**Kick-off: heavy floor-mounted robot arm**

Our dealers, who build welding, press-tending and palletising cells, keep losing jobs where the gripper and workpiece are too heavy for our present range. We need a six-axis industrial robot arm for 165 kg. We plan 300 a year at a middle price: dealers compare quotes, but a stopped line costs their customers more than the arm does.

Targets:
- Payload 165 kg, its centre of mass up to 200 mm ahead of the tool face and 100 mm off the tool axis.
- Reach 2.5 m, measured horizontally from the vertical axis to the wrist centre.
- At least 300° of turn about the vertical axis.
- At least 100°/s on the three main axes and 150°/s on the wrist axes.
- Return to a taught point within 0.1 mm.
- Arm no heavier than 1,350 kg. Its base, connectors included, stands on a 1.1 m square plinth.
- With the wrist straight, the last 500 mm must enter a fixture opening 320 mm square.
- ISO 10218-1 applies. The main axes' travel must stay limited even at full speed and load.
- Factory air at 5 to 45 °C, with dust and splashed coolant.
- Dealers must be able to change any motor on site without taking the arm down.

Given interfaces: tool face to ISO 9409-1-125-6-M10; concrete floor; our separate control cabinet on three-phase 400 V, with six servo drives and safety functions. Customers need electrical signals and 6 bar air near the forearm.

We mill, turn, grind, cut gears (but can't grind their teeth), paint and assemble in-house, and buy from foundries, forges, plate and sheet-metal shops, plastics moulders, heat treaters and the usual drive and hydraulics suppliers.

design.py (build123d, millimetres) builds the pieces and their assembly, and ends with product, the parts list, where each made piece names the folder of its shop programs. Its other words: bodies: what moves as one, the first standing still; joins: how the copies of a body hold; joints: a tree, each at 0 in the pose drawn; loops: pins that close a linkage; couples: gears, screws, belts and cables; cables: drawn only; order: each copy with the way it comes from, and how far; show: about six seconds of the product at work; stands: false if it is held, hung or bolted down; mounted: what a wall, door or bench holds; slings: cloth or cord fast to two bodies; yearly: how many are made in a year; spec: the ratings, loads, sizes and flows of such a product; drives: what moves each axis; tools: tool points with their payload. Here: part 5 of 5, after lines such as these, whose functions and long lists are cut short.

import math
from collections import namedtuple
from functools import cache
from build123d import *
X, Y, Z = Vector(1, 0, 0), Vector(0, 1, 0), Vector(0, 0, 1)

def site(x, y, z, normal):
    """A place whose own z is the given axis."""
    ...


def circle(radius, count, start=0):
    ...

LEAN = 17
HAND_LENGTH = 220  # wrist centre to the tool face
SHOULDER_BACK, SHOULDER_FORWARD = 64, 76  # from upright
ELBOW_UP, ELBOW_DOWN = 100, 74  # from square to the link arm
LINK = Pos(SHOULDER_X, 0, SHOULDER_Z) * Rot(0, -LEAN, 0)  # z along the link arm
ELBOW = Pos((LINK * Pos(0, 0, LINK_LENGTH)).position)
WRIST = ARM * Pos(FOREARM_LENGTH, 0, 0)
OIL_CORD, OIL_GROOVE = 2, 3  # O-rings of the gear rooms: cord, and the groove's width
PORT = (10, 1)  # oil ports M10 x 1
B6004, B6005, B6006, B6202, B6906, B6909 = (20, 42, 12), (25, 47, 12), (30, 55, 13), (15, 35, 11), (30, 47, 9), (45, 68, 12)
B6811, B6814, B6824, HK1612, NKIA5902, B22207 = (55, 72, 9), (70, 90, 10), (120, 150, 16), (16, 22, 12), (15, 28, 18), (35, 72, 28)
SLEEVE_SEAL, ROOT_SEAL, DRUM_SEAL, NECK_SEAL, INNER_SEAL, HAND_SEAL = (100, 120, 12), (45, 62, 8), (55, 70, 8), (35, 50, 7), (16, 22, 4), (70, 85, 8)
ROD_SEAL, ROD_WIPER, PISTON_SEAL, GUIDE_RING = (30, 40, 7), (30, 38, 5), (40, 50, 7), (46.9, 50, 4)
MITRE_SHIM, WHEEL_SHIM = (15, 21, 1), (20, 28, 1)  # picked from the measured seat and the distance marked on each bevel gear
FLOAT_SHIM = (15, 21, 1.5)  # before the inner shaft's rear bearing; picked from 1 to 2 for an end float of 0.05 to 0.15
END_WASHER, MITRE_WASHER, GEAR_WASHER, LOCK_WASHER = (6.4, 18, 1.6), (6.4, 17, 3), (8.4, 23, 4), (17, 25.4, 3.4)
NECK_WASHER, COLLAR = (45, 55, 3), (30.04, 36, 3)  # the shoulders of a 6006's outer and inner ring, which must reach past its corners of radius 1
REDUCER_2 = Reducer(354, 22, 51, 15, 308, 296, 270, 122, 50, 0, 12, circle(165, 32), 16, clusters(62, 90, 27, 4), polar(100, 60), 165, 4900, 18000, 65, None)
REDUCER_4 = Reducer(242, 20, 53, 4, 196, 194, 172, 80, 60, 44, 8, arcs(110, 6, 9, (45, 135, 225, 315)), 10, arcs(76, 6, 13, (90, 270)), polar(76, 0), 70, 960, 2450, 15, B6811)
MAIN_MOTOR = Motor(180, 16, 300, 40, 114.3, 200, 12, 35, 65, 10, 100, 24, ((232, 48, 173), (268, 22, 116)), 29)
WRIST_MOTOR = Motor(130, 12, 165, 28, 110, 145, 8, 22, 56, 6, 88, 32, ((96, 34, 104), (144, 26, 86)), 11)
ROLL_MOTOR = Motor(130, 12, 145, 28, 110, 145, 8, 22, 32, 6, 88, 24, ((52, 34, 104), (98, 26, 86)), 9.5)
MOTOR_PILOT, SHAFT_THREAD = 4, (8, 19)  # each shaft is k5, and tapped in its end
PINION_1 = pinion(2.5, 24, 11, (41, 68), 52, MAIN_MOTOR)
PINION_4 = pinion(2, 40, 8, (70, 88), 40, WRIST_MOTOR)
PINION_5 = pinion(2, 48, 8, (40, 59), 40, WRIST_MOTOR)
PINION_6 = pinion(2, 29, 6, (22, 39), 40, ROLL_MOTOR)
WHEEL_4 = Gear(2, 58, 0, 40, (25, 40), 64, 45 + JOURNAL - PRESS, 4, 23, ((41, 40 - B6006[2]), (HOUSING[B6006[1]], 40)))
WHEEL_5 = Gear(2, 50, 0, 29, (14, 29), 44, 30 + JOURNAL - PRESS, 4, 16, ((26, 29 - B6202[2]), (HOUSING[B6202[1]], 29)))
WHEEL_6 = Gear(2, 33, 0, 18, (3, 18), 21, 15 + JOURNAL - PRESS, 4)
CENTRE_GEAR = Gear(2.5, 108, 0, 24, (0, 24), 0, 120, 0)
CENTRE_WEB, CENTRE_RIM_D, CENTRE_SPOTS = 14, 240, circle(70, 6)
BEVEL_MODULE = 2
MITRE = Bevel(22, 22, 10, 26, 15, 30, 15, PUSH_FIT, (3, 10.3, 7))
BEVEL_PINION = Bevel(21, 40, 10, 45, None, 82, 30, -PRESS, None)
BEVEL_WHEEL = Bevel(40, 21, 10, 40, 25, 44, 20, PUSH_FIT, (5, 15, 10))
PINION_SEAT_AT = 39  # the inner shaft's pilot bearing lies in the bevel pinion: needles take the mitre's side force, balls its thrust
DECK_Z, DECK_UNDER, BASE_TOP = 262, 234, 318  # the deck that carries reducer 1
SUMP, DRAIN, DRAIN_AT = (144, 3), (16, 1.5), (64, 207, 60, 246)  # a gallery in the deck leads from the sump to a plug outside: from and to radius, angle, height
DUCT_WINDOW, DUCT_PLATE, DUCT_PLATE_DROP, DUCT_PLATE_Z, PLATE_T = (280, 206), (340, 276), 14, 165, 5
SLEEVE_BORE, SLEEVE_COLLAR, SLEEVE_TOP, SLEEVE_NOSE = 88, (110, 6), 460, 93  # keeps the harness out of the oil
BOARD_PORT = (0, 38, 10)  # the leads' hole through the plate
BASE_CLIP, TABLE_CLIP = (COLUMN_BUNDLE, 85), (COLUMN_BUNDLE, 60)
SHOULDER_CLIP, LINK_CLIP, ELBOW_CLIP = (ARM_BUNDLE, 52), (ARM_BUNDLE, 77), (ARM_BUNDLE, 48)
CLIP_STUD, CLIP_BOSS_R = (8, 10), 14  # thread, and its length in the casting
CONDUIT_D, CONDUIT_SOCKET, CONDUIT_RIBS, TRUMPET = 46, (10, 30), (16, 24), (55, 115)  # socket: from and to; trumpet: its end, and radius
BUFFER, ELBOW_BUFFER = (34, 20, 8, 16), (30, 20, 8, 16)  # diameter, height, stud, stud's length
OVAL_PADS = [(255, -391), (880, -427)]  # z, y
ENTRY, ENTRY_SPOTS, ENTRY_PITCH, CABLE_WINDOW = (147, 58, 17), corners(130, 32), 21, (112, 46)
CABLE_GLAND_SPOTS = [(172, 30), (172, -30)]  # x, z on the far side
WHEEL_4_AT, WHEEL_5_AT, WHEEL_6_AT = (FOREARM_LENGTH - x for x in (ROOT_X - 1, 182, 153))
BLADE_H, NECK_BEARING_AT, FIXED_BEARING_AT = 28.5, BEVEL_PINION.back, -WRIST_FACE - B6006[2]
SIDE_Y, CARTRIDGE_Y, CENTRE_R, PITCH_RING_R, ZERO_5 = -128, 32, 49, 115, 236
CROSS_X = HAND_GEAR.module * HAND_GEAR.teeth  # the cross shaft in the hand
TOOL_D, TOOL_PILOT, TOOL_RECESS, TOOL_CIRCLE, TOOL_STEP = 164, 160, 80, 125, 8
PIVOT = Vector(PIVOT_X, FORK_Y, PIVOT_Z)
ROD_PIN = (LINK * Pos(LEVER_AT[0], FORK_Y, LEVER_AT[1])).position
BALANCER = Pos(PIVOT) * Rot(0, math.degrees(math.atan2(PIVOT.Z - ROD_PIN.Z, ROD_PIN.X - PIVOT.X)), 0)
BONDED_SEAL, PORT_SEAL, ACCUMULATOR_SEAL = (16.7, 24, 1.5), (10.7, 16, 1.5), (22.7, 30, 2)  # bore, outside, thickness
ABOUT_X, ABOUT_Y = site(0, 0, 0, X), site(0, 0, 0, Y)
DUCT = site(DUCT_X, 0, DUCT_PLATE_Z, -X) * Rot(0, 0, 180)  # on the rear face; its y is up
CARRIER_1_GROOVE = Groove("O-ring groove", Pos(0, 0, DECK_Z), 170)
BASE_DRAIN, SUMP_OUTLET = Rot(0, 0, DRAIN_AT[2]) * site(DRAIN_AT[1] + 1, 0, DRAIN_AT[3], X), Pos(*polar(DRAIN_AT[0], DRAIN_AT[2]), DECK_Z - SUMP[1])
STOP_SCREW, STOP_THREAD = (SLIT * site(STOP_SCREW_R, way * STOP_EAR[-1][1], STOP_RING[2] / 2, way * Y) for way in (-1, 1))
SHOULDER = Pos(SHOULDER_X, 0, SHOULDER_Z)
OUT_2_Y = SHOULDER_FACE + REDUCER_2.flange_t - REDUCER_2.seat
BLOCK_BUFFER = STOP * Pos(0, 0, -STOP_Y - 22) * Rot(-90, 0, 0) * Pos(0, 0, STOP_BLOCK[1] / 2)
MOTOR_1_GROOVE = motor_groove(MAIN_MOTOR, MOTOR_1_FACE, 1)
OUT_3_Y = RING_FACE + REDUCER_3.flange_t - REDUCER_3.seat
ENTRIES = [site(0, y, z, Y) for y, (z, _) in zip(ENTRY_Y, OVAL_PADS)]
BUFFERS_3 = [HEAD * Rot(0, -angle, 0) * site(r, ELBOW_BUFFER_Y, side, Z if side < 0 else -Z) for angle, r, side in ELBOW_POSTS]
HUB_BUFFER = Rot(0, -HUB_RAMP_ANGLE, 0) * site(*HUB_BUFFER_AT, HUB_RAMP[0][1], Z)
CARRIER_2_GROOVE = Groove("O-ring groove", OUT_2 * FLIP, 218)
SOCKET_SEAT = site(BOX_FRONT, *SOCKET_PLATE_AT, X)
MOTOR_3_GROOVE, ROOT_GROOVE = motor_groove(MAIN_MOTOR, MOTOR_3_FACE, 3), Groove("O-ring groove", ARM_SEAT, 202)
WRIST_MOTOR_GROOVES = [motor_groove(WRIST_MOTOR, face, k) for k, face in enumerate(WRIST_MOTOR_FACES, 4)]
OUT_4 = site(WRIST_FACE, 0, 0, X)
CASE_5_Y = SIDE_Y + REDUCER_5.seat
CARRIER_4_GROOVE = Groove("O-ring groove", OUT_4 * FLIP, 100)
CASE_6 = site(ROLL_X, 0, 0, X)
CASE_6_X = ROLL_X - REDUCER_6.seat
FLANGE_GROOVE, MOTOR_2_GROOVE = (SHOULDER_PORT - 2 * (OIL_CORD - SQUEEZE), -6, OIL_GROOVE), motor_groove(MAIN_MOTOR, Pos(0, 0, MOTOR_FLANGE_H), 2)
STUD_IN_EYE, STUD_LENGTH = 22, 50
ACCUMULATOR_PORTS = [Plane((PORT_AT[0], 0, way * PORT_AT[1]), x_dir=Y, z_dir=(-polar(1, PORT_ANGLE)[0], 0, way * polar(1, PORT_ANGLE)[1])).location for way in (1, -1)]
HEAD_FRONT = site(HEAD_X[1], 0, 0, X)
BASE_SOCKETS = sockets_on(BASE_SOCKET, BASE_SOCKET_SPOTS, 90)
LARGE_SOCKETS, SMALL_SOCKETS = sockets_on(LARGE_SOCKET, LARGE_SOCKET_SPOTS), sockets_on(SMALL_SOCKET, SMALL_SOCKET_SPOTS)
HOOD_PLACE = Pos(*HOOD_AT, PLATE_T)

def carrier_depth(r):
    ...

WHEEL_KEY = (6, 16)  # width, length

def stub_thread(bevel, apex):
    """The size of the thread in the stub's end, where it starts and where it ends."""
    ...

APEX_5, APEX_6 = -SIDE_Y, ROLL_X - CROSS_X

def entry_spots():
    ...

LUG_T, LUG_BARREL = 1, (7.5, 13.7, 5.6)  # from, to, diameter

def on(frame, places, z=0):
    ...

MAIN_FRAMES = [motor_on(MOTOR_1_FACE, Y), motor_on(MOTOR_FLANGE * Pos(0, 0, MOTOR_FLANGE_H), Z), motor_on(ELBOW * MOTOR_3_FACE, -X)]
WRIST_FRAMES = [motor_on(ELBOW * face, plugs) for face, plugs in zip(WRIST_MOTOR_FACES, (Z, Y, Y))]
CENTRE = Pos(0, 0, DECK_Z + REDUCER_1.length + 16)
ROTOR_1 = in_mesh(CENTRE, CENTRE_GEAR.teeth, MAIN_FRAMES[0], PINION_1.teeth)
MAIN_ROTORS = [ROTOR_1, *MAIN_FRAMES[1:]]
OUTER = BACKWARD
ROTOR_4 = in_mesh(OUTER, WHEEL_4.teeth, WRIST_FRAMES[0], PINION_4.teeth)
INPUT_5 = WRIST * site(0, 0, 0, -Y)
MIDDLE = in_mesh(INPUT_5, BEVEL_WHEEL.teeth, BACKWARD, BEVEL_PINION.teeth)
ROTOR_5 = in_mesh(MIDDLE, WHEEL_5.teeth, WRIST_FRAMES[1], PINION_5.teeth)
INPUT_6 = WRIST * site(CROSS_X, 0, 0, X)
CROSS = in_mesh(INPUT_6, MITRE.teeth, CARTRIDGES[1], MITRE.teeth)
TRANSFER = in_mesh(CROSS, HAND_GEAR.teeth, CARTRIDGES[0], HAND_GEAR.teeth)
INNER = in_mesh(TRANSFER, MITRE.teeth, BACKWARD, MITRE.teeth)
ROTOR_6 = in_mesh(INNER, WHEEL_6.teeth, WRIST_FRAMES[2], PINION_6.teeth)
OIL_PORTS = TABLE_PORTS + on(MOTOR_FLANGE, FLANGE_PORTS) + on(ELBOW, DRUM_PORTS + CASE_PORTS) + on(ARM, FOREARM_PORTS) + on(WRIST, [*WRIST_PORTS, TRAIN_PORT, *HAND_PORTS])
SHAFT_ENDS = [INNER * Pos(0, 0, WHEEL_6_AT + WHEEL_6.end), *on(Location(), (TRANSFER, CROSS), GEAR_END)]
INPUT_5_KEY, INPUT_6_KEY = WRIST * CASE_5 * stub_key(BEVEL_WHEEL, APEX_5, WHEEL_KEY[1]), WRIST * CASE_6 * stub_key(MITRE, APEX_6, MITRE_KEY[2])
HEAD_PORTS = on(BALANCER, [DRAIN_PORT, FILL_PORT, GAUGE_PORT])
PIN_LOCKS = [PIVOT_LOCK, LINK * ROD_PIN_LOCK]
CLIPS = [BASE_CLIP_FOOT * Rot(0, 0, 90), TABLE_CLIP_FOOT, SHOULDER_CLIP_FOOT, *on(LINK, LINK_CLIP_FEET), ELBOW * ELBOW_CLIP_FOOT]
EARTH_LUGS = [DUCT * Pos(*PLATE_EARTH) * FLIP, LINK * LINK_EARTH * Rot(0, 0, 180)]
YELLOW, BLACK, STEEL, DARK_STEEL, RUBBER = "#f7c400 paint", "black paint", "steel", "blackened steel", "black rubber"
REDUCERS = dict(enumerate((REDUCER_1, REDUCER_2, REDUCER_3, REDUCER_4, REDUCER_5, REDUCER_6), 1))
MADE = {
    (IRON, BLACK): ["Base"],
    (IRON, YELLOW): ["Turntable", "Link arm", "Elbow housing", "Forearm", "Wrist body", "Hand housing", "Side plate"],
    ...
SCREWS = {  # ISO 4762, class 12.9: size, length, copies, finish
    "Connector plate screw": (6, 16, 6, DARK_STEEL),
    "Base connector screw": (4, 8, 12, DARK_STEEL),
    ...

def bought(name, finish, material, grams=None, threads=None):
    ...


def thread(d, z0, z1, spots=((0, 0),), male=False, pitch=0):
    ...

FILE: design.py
def reducer_pieces(k, r):
    name, grams = f"cycloidal reducer {r.ratio}:1, {r.rated} N m, tilting moment {r.tilt} N m{' on taper rollers' * (r is REDUCER_2)}, flange {r.flange_d}", 1000 * r.kg
    rear = -r.length - 16
    input_threads = {1: thread(8, rear, rear + 13, CENTRE_SPOTS), 5: thread(*stub_thread(BEVEL_WHEEL, APEX_5)), 6: thread(*stub_thread(MITRE, APEX_6))}
    case_share, carrier_share = (0.3, 0.5) if r is REDUCER_2 else (0.45, 0.36)  # the case of reducer 2 has no end plate
    return {
        f"Reducer {k} case": bought(name, YELLOW, STEEL, case_share * grams),
        f"Reducer {k} carrier": bought(name, DARK_STEEL, STEEL, carrier_share * grams, None if r is REDUCER_2 else thread(r.carrier_screw, 0, -carrier_depth(r), r.carrier_spots)),
        f"Reducer {k} input": bought(name, STEEL, STEEL, None, input_threads.get(k)),
        **{f"Reducer {k} {part}": bought(name, STEEL, STEEL) for part in ["main bearing", "cycloid disc", "crank"] + ["input bearing"] * bool(r.bearing)},
        **{f"Reducer {k} {part}": bought(name, RUBBER, "rubber NBR") for part in ["lip seal", "O-ring"] + ["input seal"] * (r is REDUCER_4)},
    }


def motor_pieces(kind, m, rating):
    name, grams = f"AC servo motor {rating}, 400 V, with 24 V brake and absolute encoder, flange {m.side}", 1000 * m.kg
    return {
        f"{kind} frame": bought(name, BLACK, "aluminium", 0.25 * grams),
        f"{kind} rotor": bought(name, STEEL, STEEL, None, thread(SHAFT_THREAD[0], m.shaft_l, m.shaft_l - SHAFT_THREAD[1])),
        f"{kind} stator": bought(name, "copper", STEEL, 0.36 * grams),
        f"{kind} brake": bought(name, DARK_STEEL, STEEL),
        f"{kind} encoder": bought(name, "grey plastic", "aluminium", 0.01 * grams),
        f"{kind} bearing": bought(name, STEEL, STEEL),
    }


def bearing_pieces(name, kind, size):
    return {f"{name} {ring} ring": bought(f"{kind}, {size[0]} x {size[1]} x {size[2]}", STEEL, STEEL) for ring in ("outer", "inner")}


def shaft_seal(size):
    return bought("rotary shaft seal {} x {} x {}, type A, nbr".format(*size), RUBBER, "rubber NBR")


def bevel_gear(kind, bevel):
    pullers = bevel.puller and thread(bevel.puller[0], bevel.front, bevel.front + bevel.puller[2], circle(bevel.puller[1], 2, 90))
    return bought(f"{kind} gear module {BEVEL_MODULE}, {bevel.teeth} teeth, for a mate of {bevel.mate}, hardened and lapped, cut to drawing", STEEL, STEEL, None, pullers)


def bonded_seal(size):
    return bought("bonded seal M{}, {} x {} x {}, nitrile, 400 bar".format(int(size[0]), *size), "zinc steel", STEEL)


def rubber_buffer(size):
    return bought("polyurethane buffer {} x {}, 90 Shore A, on a steel plate with stud M{}".format(*size), RUBBER, "TPU", 45, thread(size[2], 0, -size[3], male=True))


def connector(poles, finish, grams):
    return bought(f"heavy-duty bulkhead connector, keyed, {poles}", finish, "aluminium", grams)


# The cartridges' faces and the gear cover have no room for a groove, and take anaerobic flange sealant
OIL_RINGS = {
    "Main motor": MOTOR_1_GROOVE.d, "Wrist motor": WRIST_MOTOR_GROOVES[0].d, "Motor flange": FLANGE_GROOVE[0], "Forearm": ROOT_GROOVE.d,
    "Carrier 1": CARRIER_1_GROOVE.d, "Carrier 2": CARRIER_2_GROOVE.d, "Carrier 4": CARRIER_4_GROOVE.d,
}
STEM = thread(PORT[0], 0, -8, male=True, pitch=PORT[1])
PIECES = {
    **{name: {"folder": name.lower().replace(" ", "_"), "material": material, "finish": finish} for (material, finish), names in MADE.items() for name in names},
    **{name: {"bought": f"ISO4762 M{d}x{length}", "finish": finish} for name, (d, length, _, finish) in SCREWS.items()},
    **{name: piece for k, r in REDUCERS.items() for name, piece in reducer_pieces(k, r).items()},
    **motor_pieces("Main motor", MAIN_MOTOR, "7.3 kW 35 N m at 2000 rpm, 105 N m peak, 3500 rpm at most"),
    **motor_pieces("Wrist motor", WRIST_MOTOR, "3 kW 12 N m"),
    **motor_pieces("Roll motor", ROLL_MOTOR, "2.5 kW 9.5 N m"),
    **bearing_pieces("Root bearing", "ball bearing 6909 C3", B6909),
    **bearing_pieces("Middle bearing", "sealed ball bearing 6006-2RS C3", B6006),
    **bearing_pieces("Inner bearing", "ball bearing 6202 C3", B6202),
    **bearing_pieces("Pilot bearing", "combined needle roller and angular contact ball bearing NKIA 5902", NKIA5902),
    **bearing_pieces("Neck bearing", "ball bearing 6906 C3", B6906),
    **bearing_pieces("Cartridge bearing", "ball bearing 6202 C3", B6202),
    **bearing_pieces("Hand bearing", "ball bearing 6814", B6814),
    **bearing_pieces("Eye bearing", "sealed spherical roller bearing BS2-2207-2RS", B22207),
    "Needle bearing": bought("drawn cup needle bearing HK1612, {} x {} x {}".format(*HK1612), STEEL, STEEL),
    "Bevel pinion": bevel_gear("bevel", BEVEL_PINION),
    "Bevel wheel": bevel_gear("bevel", BEVEL_WHEEL),
    "Mitre gear": bevel_gear("mitre", MITRE),
    **{name: bought("shim ring {} x {} x {}, steel, DIN 988".format(*size), STEEL, STEEL) for name, size in (("Mitre shim", MITRE_SHIM), ("Wheel shim", WHEEL_SHIM), ("Bearing shim", FLOAT_SHIM))},
    "Sleeve seal": shaft_seal(SLEEVE_SEAL),
    "Root seal": shaft_seal(ROOT_SEAL),
    "Drum seal": shaft_seal(DRUM_SEAL),
    "Neck seal": shaft_seal(NECK_SEAL),
    "Inner seal": shaft_seal(INNER_SEAL),
    "Hand seal": shaft_seal(HAND_SEAL),
    "Rod seal": bought("hydraulic rod seal {} x {} x {}".format(*ROD_SEAL), RUBBER, "rubber NBR"),
    "Rod wiper": bought("rod wiper {} x {} x {} / 8, in a press-in case".format(*ROD_WIPER), RUBBER, "rubber NBR"),
    "Gland O-ring": bought("O-ring 50 x 3.5, NBR 90", RUBBER, "rubber NBR"),
    "Piston seal": {**bought("hydraulic piston seal {1} x {0} x {2}, polyurethane, 400 bar".format(*PISTON_SEAL), "blue rubber", "TPU"), "flexible": True},
    "Guide ring": {**bought("split piston guide ring {1} x {0} x {2}, ISO 10766".format(*GUIDE_RING), "black plastic", "acetal (POM)"), "flexible": True},
    **{f"{name} O-ring": bought(f"O-ring {bore:g} x {OIL_CORD}, NBR 70", RUBBER, "rubber NBR") for name, bore in OIL_RINGS.items()},
    "Bonded seal": bonded_seal(BONDED_SEAL),
    "Port seal": bonded_seal(PORT_SEAL),
    "Accumulator seal": bonded_seal(ACCUMULATOR_SEAL),
    "Rod boot": bought("bellows 44 / 30, 70 to 280 long, NBR", RUBBER, "rubber NBR"),
    "Boot clamp": bought("ear hose clamp 48 x 7, stainless", DARK_STEEL, "stainless steel 304"),
    "Rod clamp": bought("ear hose clamp 36 x 7, stainless", DARK_STEEL, "stainless steel 304"),
    "Accumulator": bought("diaphragm accumulator 1 l, 330 bar, M22 x 1.5", BLACK, STEEL, 5400, thread(22, 0, -14, male=True, pitch=1.5)),
    "Filling valve": bought("hydraulic test coupling M10 x 1, 400 bar", DARK_STEEL, STEEL, 32, STEM),
    "Pressure gauge": bought("pressure gauge 40, 400 bar, M10 x 1", BLACK, STEEL, 110, STEM),
    "Breather": bought("sintered breather M10 x 1", DARK_STEEL, STEEL, 15, STEM),
    "Oil plug": bought("taper screw plug DIN906 M10x1", "zinc steel", STEEL, None, STEM),
    "Base drain plug": bought("taper screw plug DIN906 M16x1.5", "zinc steel", STEEL, None, thread(DRAIN[0], 0, -10, male=True, pitch=DRAIN[1])),
    "Bursting disc": bought("bursting disc plug M10 x 1, 300 bar", DARK_STEEL, STEEL, 18, STEM),
    "Lifting point plug": bought("screw plug DIN908 M16x1.5", "zinc steel", STEEL, None, thread(16, 0, -12, male=True, pitch=1.5)),
    "Shoulder buffer": rubber_buffer(BUFFER),
    "Elbow buffer": rubber_buffer(ELBOW_BUFFER),
    "Cable gland": bought("cable gland M20 x 1.5", "black plastic", "PA6", 12, thread(20, 0, -12, male=True, pitch=1.5)),
    "Base connector": connector("size 16 B, four modules to 70 A, 690 V", BLACK, 260),
    "Large socket": connector("size 6 B, 24 poles, 10 A, 250 V", YELLOW, 220),
    "Small socket": connector("size 6 B, low, 12 poles and air, 10 A, 250 V", YELLOW, 150),
    **{
        f"{name} harness clip": bought(f"rubber-lined cable clamp {bore}, on an M8 stud", DARK_STEEL, STEEL, 2 * bore, thread(CLIP_STUD[0], 0, -CLIP_STUD[1], male=True))
        for name, (bore, _) in (("Base", BASE_CLIP), ("Table", TABLE_CLIP))
    },
    **{
        f"{name} harness clip": bought(f"split conduit holder {CONDUIT_D} with trumpet and cable clamp {bore}, {height} high on an M8 stud", DARK_STEEL, STEEL, 180, thread(CLIP_STUD[0], 0, -CLIP_STUD[1], male=True))
        for name, (bore, height) in (("Shoulder", SHOULDER_CLIP), ("Link", LINK_CLIP), ("Elbow", ELBOW_CLIP))
    },
    "Cable entry": bought("split cable entry frame, size 24, with ten grommets and strain relief", "black plastic", "PA6", 110),
    "Earth lug": bought("crimp ring terminal M5, bare, 4-6 mm2", "tin", "copper"),
    "Grommet": bought("grommet 4 x 10, for 5 mm plate", RUBBER, "rubber EPDM"),
    "Board spacer": bought("spacer 3.2 x 6 x 6", "white plastic", "PA6"),
    "Oval plate screw": {"bought": "ISO7380 M6x12", "finish": YELLOW},
    "End screw": {"bought": "ISO7380 M6x12", "finish": DARK_STEEL},
    "Mitre washer": bought("hardened washer DIN 6340, {} x {} x {}".format(*MITRE_WASHER), DARK_STEEL, STEEL),
    "End washer": bought("large washer ISO 7093, {} x {} x {}".format(*END_WASHER), STEEL, STEEL),
    "Gear screw": {"bought": "ISO7380 M8x20", "finish": DARK_STEEL},
    "Gear washer": bought("hardened washer DIN 6340, {} x {} x {}".format(*GEAR_WASHER), DARK_STEEL, STEEL),
    "Neck washer": bought("hardened support ring DIN 988 S, {} x {} x {}".format(*NECK_WASHER), STEEL, STEEL),
    "Rod lock washer": bought("wedge-locking washer pair M16, {} x {} x {}".format(*LOCK_WASHER), "zinc steel", STEEL),
    "Pin set screw": {"bought": "ISO4026 M8x8"},
    "Rod stud": bought("stud DIN 976 M16 x 50, 10.9", STEEL, STEEL, None, thread(16, 0, -STUD_LENGTH, male=True)),
    "Dowel": bought("hardened dowel pin 8 m6 x 20, steel, ISO 8734", STEEL, STEEL),
    **{name: bought(f"parallel key DIN6885 A {width} x {width} x {length}, steel C45", STEEL, STEEL) for name, width, length in (("Long key", 4, 20), ("Short key", 4, 12), ("Wheel key", *WHEEL_KEY))},
    "Bore circlip": {**bought("bore circlip DIN 472 35 x 1.5", DARK_STEEL, "spring steel"), "flexible": True},
    "Hand snap ring": {**bought("bore snap ring SB 90 x 2.5", DARK_STEEL, "spring steel"), "flexible": True},
    "Eye circlip": {**bought("bore circlip DIN 472 72 x 2.5", DARK_STEEL, "spring steel"), "flexible": True},
}


def copies(name, *numbers):
    return [f"{name}-{k}" for k in numbers or range(1, SCREWS[name][2] + 1 if name in SCREWS else 2)]


def each(*names):
    return [copy for name in names for copy in copies(name)]


def span(name, first, last):
    return copies(name, *range(first, last + 1))


def input_bearing(k, copy):
    return copies(f"Reducer {k} input bearing", copy) if REDUCERS[k].bearing else []


def case(k):
    return each(f"Reducer {k} case", f"Reducer {k} lip seal", f"Reducer {k} O-ring") + span(f"Reducer {k} main bearing", 1, 2) + input_bearing(k, 2)


def carrier(k):
    return each(f"Reducer {k} carrier") + span(f"Reducer {k} cycloid disc", 1, 2) + span(f"Reducer {k} crank", 1, 3) + input_bearing(k, 1) + ["Reducer 4 input seal-1"] * (k == 4)


MOTORS = {1: ("Main motor", 1), 2: ("Main motor", 2), 3: ("Main motor", 3), 4: ("Wrist motor", 1), 5: ("Wrist motor", 2), 6: ("Roll motor", 1)}


def stator(axis):
    kind, k = MOTORS[axis]
    return [f"{kind} {part}-{k}" for part in ("frame", "stator", "brake", "encoder")] + span(f"{kind} bearing", 2 * k - 1, 2 * k)


def rotor(axis):
    return ["{} rotor-{}".format(*MOTORS[axis])]


def motor_ring(axis):
    return copies("Main motor O-ring" if axis < 4 else "Wrist motor O-ring", (axis - 1) % 3 + 1)


def motor_bolts(axis):
    first = 4 * ((axis - 1) % 3) + 1
    return span("Main motor screw" if axis < 4 else "Wrist motor screw", first, first + 3)


def outer(name, *numbers):
    return copies(f"{name} bearing outer ring", *numbers)


def inner(name, *numbers):
    return copies(f"{name} bearing inner ring", *numbers)


def rings(name, k=1):
    return outer(name, k) + inner(name, k)


HOLDERS = {1: ("Trunnion", "Trunnion screw"), 2: ("Bearing cartridge", "Cartridge screw")}


def cartridge(k):
    return each(*HOLDERS[k]) + outer("Cartridge", 2 * k - 1, 2 * k) + copies("Bore circlip", k)


def mitre(k):
    return [f"Mitre gear-{k}", f"Mitre shim-{k}", f"Mitre washer-{k}", f"End screw-{k + 3}"]


def gear_end(k):
    return [f"Gear washer-{k}", f"Gear screw-{k}"]


def shaft_fittings(k):
    """What the inner shaft (1) and the two gear shafts each carry."""
    return mitre(k) + copies("End washer", k) + copies("End screw", k) + span("Short key", 2 * k - 1, 2 * k)


def gear_shaft(k):
    return [f"Gear shaft-{k}", f"Hand gear-{k}"] + shaft_fittings(k + 1) + inner("Cartridge", 2 * k - 1, 2 * k)


BODIES = {
    "base": each("Base", "Cable sleeve", "Carrier 1 screw", "Carrier 1 O-ring", "Base harness clip", "Base drain plug", "Stop ring", "Stop ring screw") + carrier(1),
    "turntable": each("Turntable", "Sleeve seal", "Case 1 screw", "Case 2 screw", "Motor flange", "Motor flange screw", "Motor flange O-ring", "Table harness clip", "Shoulder harness clip")
    + each("Stop pin", "Shoulder buffer", "Lifting point plug", "Pivot pin", "Pin set screw", "Pin washer", "Pivot screw") + span("Oil plug", 1, 3) + inner("Eye", 1)
    + case(1) + case(2) + [copy for axis in (1, 2) for copy in stator(axis) + motor_ring(axis) + motor_bolts(axis)],
    "link arm": each("Link arm", "Carrier 2 screw", "Carrier 2 O-ring", "Carrier 3 screw", "Rod pin", "Eye spacer", "Cable entry screw") + ["Pin set screw-2", "Earth lug-2", "Earth screw-2", "Shoulder buffer-2"]
    + span("Oval plate", 1, 2) + span("Oval plate screw", 1, 4) + span("Cable entry", 1, 2) + span("Elbow buffer", 1, 2) + span("Link harness clip", 1, 2)
    + carrier(2) + carrier(3) + inner("Eye", 2),

    "forearm": each("Elbow housing", "Forearm", "Forearm screw", "Forearm O-ring", "Dowel", "Root seal", "Drum seal", "Case 3 screw", "Case 4 screw", "Socket plate", "Socket plate screw", "Socket screw")
    + case(3) + case(4) + [copy for axis in (3, 4, 5, 6) for copy in stator(axis) + motor_ring(axis) + motor_bolts(axis)] + outer("Root") + span("Oil plug", 4, 9)
    + span("Large socket", 1, 2) + span("Small socket", 1, 2) + span("Cable gland", 1, 2) + each("Elbow harness clip", "Case 4 small screw"),
    "wrist": each("Wrist body", "Carrier 4 screw", "Carrier 4 O-ring", "Case 5 screw", "Neck seal", "Neck washer") + span("Oil plug", 10, 11) + carrier(4) + case(5)
    + outer("Neck", 1, 2) + outer("Middle", 2) + inner("Hand") + cartridge(1),
    "hand": each("Hand housing", "Side plate", "Side plate screw", "Carrier 5 screw", "Case 6 screw", "Hand seal", "Hand snap ring", "Gear cover", "Gear cover screw")
    + span("Dowel", 2, 3) + span("Oil plug", 12, 14) + outer("Hand") + carrier(5) + case(6) + cartridge(2),
    "tool flange": each("Tool flange", "Carrier 6 screw") + carrier(6),
    "centre gear": each("Reducer 1 input", "Centre gear", "Centre gear screw"),
    "rotor 1": rotor(1) + each("Pinion 1", "Pinion washer") + ["Gear screw-5"],
    "rotor 2": rotor(2) + ["Reducer 2 input-1", "Input screw-1"],
    "rotor 3": rotor(3) + ["Reducer 3 input-1", "Input screw-2"],
    **{f"rotor {axis}": rotor(axis) + each(f"Pinion {axis}") + gear_end(axis - 3) for axis in (4, 5, 6)},
    "outer shaft": each("Outer shaft", "Wheel 4", "Reducer 4 input") + span("Long key", 1, 2) + inner("Root") + outer("Middle"),
    "middle shaft": each("Middle shaft", "Wheel 5", "Bevel pinion", "Neck spacer", "Needle bearing", "Inner seal") + ["Long key-3", "Short key-7"] + span("Bearing collar", 1, 2)
    + inner("Middle", 1, 2) + inner("Neck", 1, 2) + outer("Inner") + outer("Pilot"),
    "inner shaft": each("Inner shaft", "Wheel 6", "Mitre spacer", "Cone collar", "Bearing shim") + shaft_fittings(1) + inner("Inner") + inner("Pilot"),
    "input 5": each("Reducer 5 input", "Bevel wheel", "Wheel shim", "Wheel key") + gear_end(4),
    "transfer shaft": gear_shaft(1),
    "cross shaft": gear_shaft(2),
    "input 6": ["Reducer 6 input-1", "Short key-8"] + mitre(4),
    "cylinder": each("Rear eye", "Eye cap", "Eye cap screw", "Breather", "Barrel", "Cylinder head", "Filling valve", "Pressure gauge", "Rod gland", "Gland screw", "Gland O-ring", "Rod seal", "Rod boot", "Boot clamp")
    + span("Accumulator", 1, 2) + span("Accumulator seal", 1, 2) + span("Port seal", 1, 3) + each("Bursting disc", "Rod wiper") + outer("Eye", 1),
    "rod": each("Piston rod", "Piston", "Piston seal", "Bonded seal", "Piston screw", "Rod stud", "Rod lock washer", "Rod clamp", "Rod eye", "Eye circlip") + span("Guide ring", 1, 2) + outer("Eye", 2),
}

PRESSED = {  # piece: what is pressed into or onto it
    "Base-1": each("Cable sleeve"),
    "Turntable-1": each("Sleeve seal", "Pivot pin", "Stop pin"),
    "Pivot pin-1": inner("Eye", 1),
    "Link arm-1": each("Rod pin"),
    "Rod pin-1": inner("Eye", 2),
    "Rear eye-1": outer("Eye", 1),
    "Rod eye-1": outer("Eye", 2),
    "Rod gland-1": each("Rod boot", "Rod wiper"),
    "Elbow housing-1": ["Dowel-1"],
    "Forearm-1": each("Root seal", "Drum seal") + outer("Root"),
    "Outer shaft-1": each("Wheel 4", "Reducer 4 input") + inner("Root"),
    "Wheel 4-1": outer("Middle"),
    "Middle shaft-1": each("Wheel 5", "Bevel pinion", "Needle bearing", "Inner seal") + inner("Middle", 1, 2) + inner("Neck", 1, 2),
    "Wheel 5-1": outer("Inner"),
    "Bevel pinion-1": outer("Pilot"),
    "Inner shaft-1": each("Wheel 6") + inner("Inner") + inner("Pilot"),
    "Wrist body-1": each("Neck seal") + outer("Middle", 2),
    "Hand housing-1": each("Hand seal") + outer("Hand") + span("Dowel", 2, 3),
    **{f"{HOLDERS[k][0]}-1": outer("Cartridge", 2 * k - 1, 2 * k) for k in (1, 2)},
    **{f"Gear shaft-{k}": [f"Hand gear-{k}"] + inner("Cartridge", 2 * k - 1, 2 * k) for k in (1, 2)},
}
JOINS = [[copy, seat, "press"] for seat, pressed in PRESSED.items() for copy in pressed] + [["Barrel-1", "Rear eye-1", "weld"], ["Barrel-1", "Cylinder head-1", "weld"]]
JOINS += [["Boot clamp-1", "Rod boot-1", "clamp"], ["Rod clamp-1", "Rod boot-1", "clamp"], ["Rod boot-1", "Piston rod-1", "press"], ["Stop ring-1", "Base-1", "clamp"]]
JOINS += [["Neck spacer-1", "Middle shaft-1", "glue"]]  # anaerobic retaining compound, which also seals under the spacer


def xyz(vector):
    return [round(value, 4) for value in vector]


def way(place):
    return Plane(place).z_dir


def joint(name, fixed, moving, place, limits=None, kind="hinge"):
    return {"name": name, "type": kind, "on": fixed, "moves": moving, "at": xyz(place.position), "axis": xyz(way(place)), **({"range": limits} if limits else {})}


def shaft_joint(body, fixed, place):
    return joint(body, fixed, body, place)


JOINTS = [
    joint("A1", "base", "turntable", Pos(0, 0, DECK_Z), [-175, 175]),
    joint("A2", "turntable", "link arm", SHOULDER * site(0, OUT_2_Y, 0, Y), [LEAN - SHOULDER_BACK, LEAN + SHOULDER_FORWARD]),
    joint("A3", "link arm", "forearm", ELBOW * site(0, OUT_3_Y, 0, Y), [-LEAN - ELBOW_UP, ELBOW_DOWN - LEAN]),
    joint("A4", "forearm", "wrist", WRIST * OUT_4, [-200, 200]),
    joint("A5", "wrist", "hand", WRIST * site(0, SIDE_Y, 0, Y), [-125, 125]),
    joint("A6", "hand", "tool flange", WRIST * CASE_6, [-360, 360]),
    shaft_joint("centre gear", "turntable", CENTRE),
    *[shaft_joint(f"rotor {k}", "turntable" if k < 3 else "forearm", place) for k, place in enumerate([*MAIN_ROTORS, ROTOR_4, ROTOR_5, ROTOR_6], 1)],
    shaft_joint("outer shaft", "forearm", OUTER * Pos(0, 0, WHEEL_4_AT)),
    shaft_joint("middle shaft", "wrist", MIDDLE * Pos(0, 0, NECK_BEARING_AT)),
    shaft_joint("inner shaft", "wrist", INNER * Pos(0, 0, PINION_SEAT_AT)),  # its bearings lie in the middle shaft, on the same axis
    shaft_joint("input 5", "wrist", INPUT_5 * Pos(0, 0, -CASE_5_Y)),
    shaft_joint("transfer shaft", "hand", TRANSFER * Pos(0, 0, CARTRIDGE_Y)),  # its bearings lie in the wrist body, on axis 5
    shaft_joint("cross shaft", "hand", CROSS * Pos(0, 0, CARTRIDGE_Y)),
    shaft_joint("input 6", "hand", INPUT_6 * Pos(0, 0, CASE_6_X - CROSS_X)),
    joint("cylinder swing", "turntable", "cylinder", BALANCER * ABOUT_Y),
    joint("rod stroke", "cylinder", "rod", BALANCER * HEAD_FRONT, kind="slide"),
]


def reduced(follower, axis, sign=1):
    return {"follows": follower, "drive": f"A{axis}", "ratio": sign * REDUCERS[axis].ratio, "between": [f"Reducer {axis} input-1", f"Reducer {axis} crank-1"], "unit": True}


def geared(follower, driver, ratio, *wheels):
    return {"follows": follower, "drive": driver, "ratio": ratio, "between": list(wheels)}


# The wrist is a differential: axis 4 also turns motors 5 and 6, and axis 5 motor 6. Each couple names only its own axis
COUPLES = [
    reduced("centre gear", 1),
    geared("rotor 1", "centre gear", CENTRE_GEAR.teeth / PINION_1.teeth, "Pinion 1-1", "Centre gear-1"),
    reduced("rotor 2", 2, -1),
    reduced("rotor 3", 3),
    reduced("outer shaft", 4, -1),
    geared("rotor 4", "outer shaft", WHEEL_4.teeth / PINION_4.teeth, "Pinion 4-1", "Wheel 4-1"),
    reduced("input 5", 5, -1),
    geared("middle shaft", "input 5", -BEVEL_WHEEL.teeth / BEVEL_PINION.teeth, "Bevel pinion-1", "Bevel wheel-1"),
    geared("rotor 5", "middle shaft", WHEEL_5.teeth / PINION_5.teeth, "Pinion 5-1", "Wheel 5-1"),
    reduced("input 6", 6),
    geared("cross shaft", "input 6", -1, "Mitre gear-3", "Mitre gear-4"),
    geared("transfer shaft", "cross shaft", -1, "Hand gear-1", "Hand gear-2"),
    geared("inner shaft", "transfer shaft", -1, "Mitre gear-1", "Mitre gear-2"),
    geared("rotor 6", "inner shaft", WHEEL_6.teeth / PINION_6.teeth, "Pinion 6-1", "Wheel 6-1"),
]
RATINGS = {1: (9800, 130), 2: (12250, 110), 3: (9300, 130), 4: (2400, 175), 5: (2400, 170), 6: (1250, 280)}  # peak N m, degrees a second
# Rated and peak torques are the reducers' limits. Motor 6 turns with axis 4 as well as with axis 5
DRIVES = [
    {"joint": f"A{k}", "by": [stator(k)[1], *rotor(k)], "rated": REDUCERS[k].rated, "peak": peak, "speed": speed, "brake": True, **({"with": f"A{k - 1}"} if k > 4 else {})}
    for k, (peak, speed) in RATINGS.items()
]


# ---------------------------------------------------------------- order of assembly
def put(names, direction=None, travel=0):
    names = each(names) if isinstance(names, str) and names[0] != "@" else [names] if isinstance(names, str) else names
    return {"put": names, **({"from": xyz(direction), "travel": travel} if direction else {})}


def built(name, steps, direction=None, travel=0):
    """A group that is built aside, and the step that fits it."""
    return [{"group": name, "steps": steps}, put(f"@{name}", direction, travel)]


def one_by_one(names, direction, travel):
    return [put([name], direction, travel) for name in names]


def sideways(place):
    return Plane(place).x_dir


def reducer_unit(k, with_input=True):
    return case(k) + carrier(k) + each(f"Reducer {k} input") * with_input


def motor_steps(axis, place, travel):
    """A motor takes its pinion or input shaft on the bench, and goes in from behind."""
    ahead = way(place)
    if axis in (2, 3):
        fitted = [put(f"Reducer {axis} input", ahead, 90), put([f"Input screw-{axis - 1}"], ahead, 80)]
    else:
        fitted = one_by_one(BODIES[f"rotor {axis}"][1:], ahead, 90)
    motor = built(f"motor {axis}", [put(stator(axis) + rotor(axis)), *fitted], -ahead, travel)
    return [put(motor_ring(axis), -ahead, travel), *motor, put(motor_bolts(axis), -ahead, travel)]


def cartridge_steps(k, shaft):
    holder, screws = HOLDERS[k]
    spindle = [put([f"Gear shaft-{k}"]), put(rings("Cartridge", 2 * k - 1), -Y, 40), put(rings("Cartridge", 2 * k), Y, 50), put([f"Mitre shim-{k + 1}"], -Y, 30)]
    spindle += [put(span("Short key", 2 * k + 1, 2 * k + 2), sideways(shaft), 30)]
    steps = [put(holder), *built(f"gear shaft {k}", spindle, Y, 70), put([f"Bore circlip-{k}"], Y, 40), *drawn_on(f"Mitre gear-{k + 1}", k + 4, -Y)]
    return built(f"cartridge {k}", steps, Y, 150) + [put(screws, Y, 120)]


def oil_plugs(*numbers):
    return [put([f"Oil plug-{k}"], way(OIL_PORTS[k - 1]), 100) for k in numbers]


def drawn_on(gear, k, direction):
    washer = f"End washer-{k}" if k <= len(SHAFT_ENDS) else f"Mitre washer-{k - len(SHAFT_ENDS)}"
    return [put([gear], direction, 100), put([washer], direction, 80), put([f"End screw-{k}"], direction, 80)]


FOOT_STEPS = [
    put("Base"), put("Stop ring", Z, 60), put("Stop ring screw", way(STOP_SCREW), 300), put("Carrier 1 O-ring", Z, 80), put("Base drain plug", way(BASE_DRAIN), 340),
    {"put": each("Base harness clip"), "path": [[0, 0, -25], [-140, 0, 0]]},
]
COLUMN = [
    put("Turntable"), put("Sleeve seal", -Z, 140), put("Stop pin", -Z, 60),
    *built("reducer 1", [put(reducer_unit(1)), put("Centre gear", Z, 40), put("Centre gear screw", Z, 50)], -Z, 140),
    put("Case 1 screw", -Z, 130), *built("foot", FOOT_STEPS, -Z, 120), put("Carrier 1 screw", -Z, 320), put("Cable sleeve", -Z, 480),
]
PANEL = [
    put("Connector plate"), put("Grommet", -X, 20), put(span("Base connector", 1, 3), -X, 30), put("Base connector screw", -X, 80),
    put(span("Board spacer", 1, 4), -X, 60), put("Battery board", -X, 60), put("Board screw", -X, 60), put("Battery hood", -X, 80), put("Hood screw", -X, 80),
    put("Earth lug", X, 20), put(["Earth screw-1"], X, 30),
]
LINK_STEPS = [
    put("Link arm"), put(span("Oval plate", 1, 2), -Y, 60), put(span("Oval plate screw", 1, 4), -Y, 70), put("Carrier 2 O-ring", Y, 40),
    put(["Shoulder buffer-2"], way(LINK * HUB_BUFFER), 200),
    put(span("Cable entry", 1, 2), Y, 180), put("Cable entry screw", Y, 180), put(["Earth lug-2"], Y, 90), put(["Earth screw-2"], Y, 90), put(span("Link harness clip", 1, 2), Y, 180),
    *[{"put": [f"Elbow buffer-{k}"], "path": [xyz(way(foot) * 18), [0, 160, 0]]} for k, foot in enumerate(on(LINK, BUFFERS_3), 1)],
]
SHAFTS = [  # the neck seal rides on its spacer until the washer before the fixed bearing pushes it home in the wrist body
    put("Middle shaft"), put("Inner seal", X, 100), put("Needle bearing", X, 100), put(["Bearing collar-2"], X, 200), put(rings("Middle", 2), X, 200),
    put("Neck spacer", X, 200), put("Neck washer", X, 200), put("Neck seal", X, 200),
    put(rings("Neck", 2), X, 60), put(rings("Neck", 1), X, 50), put(["Long key-3"], sideways(MIDDLE), 40),
    put("Inner shaft", -X, 850), put("Cone collar", X, 60), *built("bevel pinion", [put("Bevel pinion"), put(rings("Pilot"), -X, 50)], X, 80),
    put("Mitre spacer", X, 40), put("Mitre shim", X, 30), put(["Short key-1"], sideways(INNER), 40), *drawn_on("Mitre gear-1", 4, X),
]
WRIST_STEPS = [
    put("Wrist body"), put("Carrier 4 O-ring", -X, 20), put(span("Oil plug", 10, 11), Y, 160), *built("nested shafts", SHAFTS, -X, 240),
    *built("reducer 5", [put(reducer_unit(5)), put("Wheel shim", Y, 40), put("Wheel key", way(INPUT_5_KEY), 30), *one_by_one(["Bevel wheel-1", *gear_end(4)], Y, 40)], -Y, 120),
    put("Case 5 screw", -Y, 70), *cartridge_steps(1, TRANSFER),
]
HAND_STEPS = [
    *built("hand", [put("Hand housing"), put("Hand seal", Y, 90), put(rings("Hand"), Y, 90), put("Hand snap ring", Y, 90), put(span("Dowel", 2, 3), -Y, 30)], Y, 280),
    put("Side plate", -Y, 60), put("Carrier 5 screw", -Y, 60), put("Side plate screw", -Y, 80), *cartridge_steps(2, CROSS),
    *drawn_on("Hand gear-1", 2, Y), *drawn_on("Hand gear-2", 3, Y), put("Gear cover", Y, 60), put("Gear cover screw", Y, 70), *oil_plugs(12, 13, 14),
    *built("reducer 6", [put(reducer_unit(6)), put(["Mitre shim-4"], -X, 30), put(["Short key-8"], way(INPUT_6_KEY), 30), *drawn_on("Mitre gear-4", 7, -X)], X, 100),
    put("Case 6 screw", X, 60), put("Tool flange", X, 30), put("Carrier 6 screw", X, 60),
]
# The outer shaft is pressed into reducer 4 on the bench. Then, and when wheel 4 goes on, a mandrel through the carrier backs the input.
# Bearings and wheels are drawn onto the other two shafts by the threads in their ends; the motors' pinions, the mitres and the bevel wheel are pushed on by hand.
# All go on cold and oiled; the bevel pinion is pressed on by its front face, with the middle shaft standing on a hollow anvil.
# The inner shaft hangs back meanwhile, its tip in the cone collar, and is then drawn into the pilot bearing by its thread.
# Forearm and wrist are exchanged as one unit.
REDUCER_4_STEPS = [put(reducer_unit(4)), *built("outer shaft", [put("Outer shaft"), put(["Long key-1"], sideways(OUTER), 30)], -X, 50)]
FOREARM_STEPS = [
    put("Forearm"), put("Drum seal", X, 80), *oil_plugs(8, 9), *built("reducer 4", REDUCER_4_STEPS, X, 560), put("Case 4 small screw", X, 90), put("Case 4 screw", X, 90),
    put("Root seal", -X, 70), put(rings("Root"), -X, 60), put(["Long key-2"], sideways(OUTER), 160), put("Wheel 4", -X, 50),
    *built("wrist", WRIST_STEPS, X, 680), put("Carrier 4 screw", X, 400),
    put("Bearing collar", -X, 80), put(rings("Middle"), -X, 80), put(["Short key-7"], sideways(MIDDLE), 160), put("Wheel 5", -X, 70),
    put("Bearing shim", -X, 50), put(rings("Inner"), -X, 50), put(["Short key-2"], sideways(INNER), 160), *drawn_on("Wheel 6-1", 1, -X),
]
SOCKETS = [put("Socket plate"), put(span("Large socket", 1, 2) + span("Small socket", 1, 2), X, 30), put("Socket screw", X, 80)]
ARM_STEPS = [
    put("Elbow housing"), put(reducer_unit(3, False), -Y, 90), put("Case 3 screw", -Y, 130), put(span("Oil plug", 4, 7), Y, 320), put("Elbow harness clip", Y, 320),
    *motor_steps(3, MAIN_ROTORS[2], 440), put(span("Cable gland", 1, 2), Y, 90), put(["Dowel-1"], X, 80), put("Forearm O-ring", X, 30),
    *built("forearm", FOREARM_STEPS, X, 180), *[{"put": span("Forearm screw", k, k + 9), "path": [[45, 0, 0], [0, 0, z]]} for k, z in ((1, 200), (11, -200))],
    *built("socket plate", SOCKETS, X, 30), put("Socket plate screw", X, 80), *motor_steps(6, ROTOR_6, 380), *motor_steps(5, ROTOR_5, 380), *motor_steps(4, ROTOR_4, 380),
]
ALONG_ROD, ACROSS_ROD = sideways(BALANCER), way(BALANCER)
PISTON_STEPS = [
    put("Piston"), put("Piston seal", -ALONG_ROD, 40), put(["Guide ring-1"], -ALONG_ROD, 20), put(["Guide ring-2"], ALONG_ROD, 20),
    put("Piston rod", ALONG_ROD, 30), put("Bonded seal", -ALONG_ROD, 20), put("Piston screw", -ALONG_ROD, 70),
]
BALANCER_STEPS = [
    put("Barrel"), put("Rear eye", -ALONG_ROD, 30), put("Cylinder head", ALONG_ROD, 30),
    *built("piston", PISTON_STEPS, ALONG_ROD, 360),
    *built("gland", [put("Rod gland"), put("Gland O-ring", -ALONG_ROD, 30), put("Rod seal", -ALONG_ROD, 40), put("Rod wiper", ALONG_ROD, 20)], ALONG_ROD, 180),
    put("Gland screw", ALONG_ROD, 180), *built("boot", [put("Rod boot"), put("Boot clamp", -ALONG_ROD, 20), put("Rod clamp", ALONG_ROD, 20)], ALONG_ROD, 160),
    put("Rod stud", ALONG_ROD, 60), put("Rod lock washer", ALONG_ROD, 40), put("Rod eye", ALONG_ROD, 40),
    put(rings("Eye", 1) + rings("Eye", 2), -Y, 70), put("Eye circlip", -Y, 50), put("Eye spacer", Y, 50),
    *[put([f"Port seal-{k}"], way(port), 30) for k, port in enumerate(HEAD_PORTS, 1)],
    put(each("Breather", "Bursting disc"), -ACROSS_ROD, 100), put("Filling valve", ACROSS_ROD, 40), put("Pressure gauge", Y, 30),
    *[put([f"{name}-{k}"], way(port), 60) for k, port in enumerate(on(BALANCER, ACCUMULATOR_PORTS), 1) for name in ("Accumulator seal", "Accumulator")],
]
ORDER = [
    *built("column", COLUMN), *built("connector panel", PANEL, -X, 80), put("Connector plate screw", -X, 110), put(["Earth screw-3"], Z, 40),
    {"put": each("Table harness clip"), "path": [[-20, 0, 0], [0, 0, 340]]}, put("Shoulder harness clip", Y, 120),
    put(["Oil plug-1"], Z, 460), put("Lifting point plug", -Y, 200), put("Shoulder buffer", way(BLOCK_BUFFER), 60), put("Pivot pin", -Y, 240), put("Pin set screw", -X, 80),
    *motor_steps(1, ROTOR_1, 520),
    put(reducer_unit(2, False), -Y, 480), put("Case 2 screw", -Y, 480), *built("link arm", LINK_STEPS, -Y, 400), put("Carrier 2 screw", Y, 560),
    *built("motor flange", [put("Motor flange"), put("Motor flange O-ring", -Y, 20)], Y, 420),
    put("Motor flange screw", Y, 420), put(span("Oil plug", 2, 3), Y, 400), *motor_steps(2, MAIN_ROTORS[1], 520),
    *built("arm", ARM_STEPS, Y, 200), put("Carrier 3 screw", -Y, 200), *HAND_STEPS,
    {"group": "counterbalance", "steps": BALANCER_STEPS},
    {**put("@counterbalance", -Y, 400), "turn": {"at": xyz(PIVOT), "axis": xyz(Y), "angle": 10}},
    put("Rod pin", -Y, 200), put(["Pin set screw-2"], way(PIN_LOCKS[1]), 70),
    put("Pin washer", -Y, 200), put("Pivot screw", -Y, 220), put("Eye cap", -Y, 200), put("Eye cap screw", -Y, 200),
]


# ---------------------------------------------------------------- cables
def stations(body, frame, *points):
    """Points and headings of a cable's way, given in a frame of the body that holds it."""
    return [(body, (frame * Pos(point)).position, ((frame * Pos(heading)).position - frame.position).normalized()) for point, heading in points]


def on_base(*points):
    return stations("base", Location(), *points)


def on_table(*points):
    return stations("turntable", Location(), *points)


def on_link(*points):
    return stations("link arm", LINK, *points)


def on_elbow(*points):
    return stations("forearm", ELBOW, *points)


def through_clip(body, place, size, heading):
    return [(body, (place * Pos(0, 0, size[1])).position, heading)]


def mouth(clip):
    """The way that a conduit leaves its clamp."""
    return Plane(clip).y_dir


def through_entry(entry, inward):
    """Straight through a frame, in which the bundle lies flat along the frame's x."""
    depths = (ENTRY[2], -8) if inward else (-8, ENTRY[2])
    return [(*station, sideways(LINK * entry)) for station in stations("link arm", LINK * entry, *[((0, 0, z), (0, 0, -1 if inward else 1)) for z in depths])]


# Each cable's place in the round bundle, which fills its clamps: all fifteen in the column, and eleven beyond the table's clamp.
LINES = ("power 3", "power 4", "power 5", "power 6", "user", "air", "encoder 3", "encoder 4", "encoder 5", "encoder 6", "earth", "power 1", "encoder 1", "power 2", "encoder 2")
COLUMN_LANES = dict(zip(LINES, (
    (-1, 3.5), (5.5, -7.5), (5.5, 15), (-6.5, 15.5), (-5.5, -8), (-1, -17), (8, -17), (14.5, 12), (-15, 11.5), (-10, -16), (-0.5, 20.5), (15, 1), (14.5, -11.5), (-15, 0.5), (-15, -10.5),
)))
ARM_LANES = dict(zip(LINES, ((-0.5, -0.5), (12, -4), (6, 11), (-5.5, 11.5), (-13, -2.5), (-1, -13), (8, -12.5), (13.5, 5.5), (-13.5, 6.5), (-10, -11), (0.5, 16.5))))
GROMMETS = dict(zip(("user", "encoder 5", "air", "power 6", "encoder 6", "power 3", "encoder 3", "power 5", "power 4", "encoder 4"), entry_spots()))


def in_lane(route, name):
    """A cable keeps its place in the bundle all along the route."""
    side, before, points = Y, route[0][2], []
    for k, (body, point, heading, *flat) in enumerate(route):
        if before.cross(heading).length > 0.01:
            side = side.rotate(Axis((0, 0, 0), before.cross(heading)), before.get_angle(heading))
        if flat:
            side = flat[0] * math.copysign(1, side.dot(flat[0]))
        a, b = (GROMMETS if flat else COLUMN_LANES if k < len(UP_THE_COLUMN) else ARM_LANES)[name]
        points.append((body, point + side * a + heading.cross(side) * b, heading))
        before = heading
    return points


def cable(d, *stretches, finish=RUBBER):
    return {"d": d, "finish": finish, "through": [[body, xyz(point), xyz(heading)] for stretch in stretches for body, point, heading in stretch]}


def inlet(k, x, y=0):
    """A cable's start in the insert of a base connector."""
    return stations("base", DUCT * BASE_SOCKETS[0][k], ((x, y, 0), (0, 0, -1)))


def plug(axis, k, heading):
    """A cable's end in a motor's power (0) or encoder (1) plug."""
    motor, frame = (MAIN_MOTOR, MAIN_FRAMES[axis - 1]) if axis < 4 else (WRIST_MOTOR if axis < 6 else ROLL_MOTOR, WRIST_FRAMES[axis - 4])
    back, d, height = motor.plugs[k]
    heading = Vector(heading).normalized()
    return [("turntable" if axis < 3 else "forearm", (frame * Pos(0, height - 10, -back)).position - heading * (d / 2), heading)]


def lug(body, place, outward):
    return stations(body, place, ((LUG_BARREL[1], 0, LUG_BARREL[2] / 2 + 0.1), (outward, 0, 0)))


LOW_WINDOW, HIGH_WINDOW = (z for z, _ in OVAL_PADS)
UP_THE_COLUMN = (  # it twists with axis 1 between the two clips
    through_clip("base", CLIPS[0], BASE_CLIP, X)
    + on_base(((-130, 0, 104), (1, 0, 0)), ((0, 0, DECK_UNDER - 14), (0, 0, 1)), ((0, 0, SLEEVE_TOP - 10), (0, 0, 1)))
    + through_clip("turntable", CLIPS[1], TABLE_CLIP, Z)
)
# Both loops run from clamp to clamp in corrugated polyamide conduit, which carries them and takes the rubbing.
# Their ends lie side by side in y, so that each swings round as a helix and keeps a radius of 140 or more over its axis's whole range.
TO_THE_SHOULDER = UP_THE_COLUMN + on_table(((84, 46, 670), (1, 0.55, 0)))
SHOULDER_LOOP = (  # 1300 long between the sockets
    through_clip("turntable", CLIPS[2], SHOULDER_CLIP, mouth(CLIPS[2]))
    + on_table(((179, 26, 963), (0, -0.37, 0.93)), ((98, -4, 1133), (-0.8, 0, 0.6)), ((-45, -4, 1163), (-1, -0.05, -0.2)))
    + on_table(((-163, -17, 1079), (-0.5, -0.1, -0.85)), ((-181, -39, 935), (0.3, -0.15, -0.95)), ((-38, -66, 812), (1, -0.1, -0.15)), ((84, -66, 840), (0.83, 0.05, 0.55)))
    + through_clip("link arm", CLIPS[3], LINK_CLIP, -mouth(CLIPS[3]))
)
ELBOW_LOOP = (  # 1200 long between the sockets
    through_clip("link arm", CLIPS[4], LINK_CLIP, mouth(CLIPS[4]))
    + on_elbow(((-11, -143, -540), (-0.55, 0.15, -0.8)), ((-157, -99, -633), (-0.95, 0.3, -0.05)), ((-317, -37, -507), (-0.25, 0.15, 0.95)), ((-253, -50, -246), (0.5, -0.15, 0.85)))
    + through_clip("forearm", CLIPS[5], ELBOW_CLIP, -mouth(CLIPS[5]))
)
UP_THE_ARM = (
    TO_THE_SHOULDER
    + SHOULDER_LOOP
    + through_entry(ENTRIES[0], True)
    + on_link(((0, -285, LOW_WINDOW + 150), (0, -0.2, 1)), ((0, -340, HIGH_WINDOW - 120), (0, 0, 1)))
    + through_entry(ENTRIES[1], False)
    + ELBOW_LOOP
)
OVER_THE_ELBOW = UP_THE_ARM + on_elbow(((-114, 10, 148), (0.2, 1, 0.05)))


def conduit(first, *rest):
    """It ends on the floors of its two sockets."""
    ends = [(body, point + heading * way * CONDUIT_SOCKET[0], heading) for (body, point, heading), way in ((first, 1), (rest[-1], -1))]
    return cable(CONDUIT_D, [ends[0], *rest[:-1], ends[1]], finish="black plastic")


def motor_cables(axis, route, *tails):
    """A motor's power and brake cable and its encoder cable; each tail is the points after the bundle, then the heading into the plug."""
    starts = inlet(1 if axis < 4 else 0, 16 * ((axis - 1) % 3) - 30), inlet(2, 11 * (axis - 3.5), 8)
    return [
        cable(d, start, in_lane(route, f"{kind} {axis}"), points, plug(axis, k, heading))
        for k, (kind, d, start, (points, heading)) in enumerate(zip(("power", "encoder"), (14 if axis < 4 else 11, 7), starts, tails))
    ]


def user_line(kind, x, z, socket, finish):
    through_gland = on_elbow(((-30, 205, z + 90), (1, 0.4, -0.4)), ((124, 216, z), (1, 0, 0)), ((172, 168, z), (0, -1, 0)), ((172, 130, z), (0, -1, 0)))
    return cable(10, inlet(2, x, -7), in_lane(OVER_THE_ELBOW, kind), through_gland, stations("forearm", ELBOW * SOCKET_SEAT * socket, ((0, 0, 0), (0, 0, 1))), finish=finish)


def user_branch(socket, spot):
    """Cores of the user cable that run on behind the plate, from its socket to another."""
    ends = ((LARGE_SOCKETS[0][1] * Pos(*spot), -1), (socket, 1))
    return cable(5, *[stations("forearm", ELBOW * SOCKET_SEAT * place, ((0, 0, 0), (0, 0, heading))) for place, heading in ends])


CABLES = [
    *motor_cables(1, UP_THE_COLUMN, (on_table(((-45, 135, 705), (-0.7, 0.7, 0.1))), -X), (on_table(((-45, 95, 725), (-0.7, 0.5, 0.4))), -X)),
    *motor_cables(2, UP_THE_COLUMN, (on_table(((50, 110, 730), (0.4, 1, 0)), ((275, 422, 760), (0.2, -0.2, 1))), X - Y), (on_table(((70, 105, 705), (0.4, 1, 0)), ((260, 440, 730), (0.2, 0, 1))), X - Y)),
    *motor_cables(3, UP_THE_ARM, (on_elbow(((-154, -22, 130), (-0.3, 1, 0))), 0.7 * Y - Z), (on_elbow(((-112, 0, 118), (0, 1, -0.1))), 0.3 * Y - Z)),
    *motor_cables(
        4,
        OVER_THE_ELBOW,
        (on_elbow(((-115, 105, 240), (0, 0, 1)), ((-70, 25, 366), (0.7, -0.7, 0.25))), X - Y + 0.25 * Z),
        (on_elbow(((-100, 90, 215), (0, 0, 1)), ((-100, 1, 343), (0.6, -0.7, 0.5))), X - Y + 0.3 * Z),
    ),
    *motor_cables(5, OVER_THE_ELBOW, (on_elbow(((-50, 160, 190), (0.8, 0.3, 0.7))), Z + 0.4 * X), (on_elbow(((-70, 135, 210), (0.4, 0.3, 1))), Z + 0.4 * X)),
    *motor_cables(6, OVER_THE_ELBOW, (on_elbow(((-30, 128, 135), (1, 0, 0.1))), X - 0.5 * Y + 0.3 * Z), (on_elbow(((-65, 88, 150), (1, 0.1, 0.2))), X - 0.1 * Y)),
    user_line("user", 14, CABLE_GLAND_SPOTS[0][1], LARGE_SOCKETS[0][1], RUBBER),
    user_line("air", -2, CABLE_GLAND_SPOTS[1][1], SMALL_SOCKETS[0][1], "blue plastic"),
    user_branch(LARGE_SOCKETS[0][0], (-14, 7)),
    user_branch(SMALL_SOCKETS[0][0], (-14, -7)),
    conduit(*SHOULDER_LOOP),
    conduit(*ELBOW_LOOP),
    cable(
        3.5,
        lug("base", EARTH_LUGS[0], 1),
        in_lane(TO_THE_SHOULDER + SHOULDER_LOOP, "earth"),
        on_link(((-55, -85, LOW_WINDOW - 45), (0, -1, -0.5)), ((-100, -108, LOW_WINDOW - 40), (-1, -0.2, 0.3))),
        lug("link arm", EARTH_LUGS[1], -1),
        finish="green plastic",
    ),
    cable(4, stations("base", DUCT * HOOD_PLACE, ((0, 22, 12), (0, 1, 0)), ((*BOARD_PORT[:2], -PLATE_T), (0, 0, -1)), ((-50, 60, -45), (-1, 0.4, 0))), stations("base", DUCT * BASE_SOCKETS[0][2], ((-24, -7, 0), (0, 0, 1)))),
]

product = {
    "name": "Six-axis industrial robot arm, 165 kg",
    "yearly": 300,
    "pieces": PIECES,
    "bodies": BODIES,
    "joins": JOINS,
    "joints": JOINTS,
    "loops": [{"between": ["rod", "link arm"], "at": xyz(ROD_PIN), "axis": xyz(Y)}],
    "slings": [["Rod boot-1", "cylinder", "rod"]],
    "couples": COUPLES,
    "drives": DRIVES,
    "tools": [{"on": "Tool flange-1", "at": xyz((WRIST * Pos(HAND_LENGTH, 0, 0)).position), "payload_kg": 165}],
    # Rails, all from the control cabinet, which holds the six servo drivers, the contactors and the stop button that cuts them:
    #   3 x 400 V and earth from drivers 1 to 3, 20 A rated and 60 A peak each: base connector 2, 4 x 4 mm2 in the power cable of motors 1 to 3
    #   3 x 400 V and earth from drivers 4 to 6, 20 A peak each: base connector 1, 4 x 2.5 mm2 in the power cable of motors 4 to 6
    #   24 V brake outputs, 1 A each: base connectors 1 and 2, 2 x 1 mm2 in each motor's power cable
    #   5 V encoder inputs, 0.15 A each, and the winding thermistors: base connector 3, each motor's encoder cable
    #   3.6 V from the battery board, fused, 0.5 mA: its two-core lead to base connector 3 keeps the encoders' turn counts
    #   24 V user signals, 2 A, and air at 6 bar: base connector 3 to the sockets under the forearm; three share the user cable's cores, and the fourth has the air
    #   Earth: the motors bond turntable and forearm, the connectors their plate, a 4 mm2 wire the link arm; the cabinet's lead goes on the base's screw
    "cables": CABLES,
    "order": ORDER,
    "show": [
        {"move": {"A1": -50, "A2": 55, "A3": -15, "A5": 50}, "seconds": 1.5},
        {"move": {"A2": 70, "A3": -5, "A5": 25, "A6": 90}, "seconds": 0.8},
        {"move": {"A1": 20, "A2": 10, "A3": -25, "A4": 90, "A5": 60}, "seconds": 1.3},
        {"move": {"A1": 75, "A2": 60, "A3": -10, "A4": 0, "A5": 40, "A6": -270}, "seconds": 1.4},
        {"move": {"A1": 0, "A2": 0, "A3": 0, "A4": 0, "A5": 0, "A6": 0}, "seconds": 1.5},
    ],
    "stands": False,
    "mounted": ["Base-1"],
    "spec": {
        "grams": 1190000,
        "volts": 400,
        "mates": [["Tool flange-1", f"PCD {TOOL_CIRCLE}"]],
        "loads": [{"in": "Barrel-1", "bar": 250}],
    },
}
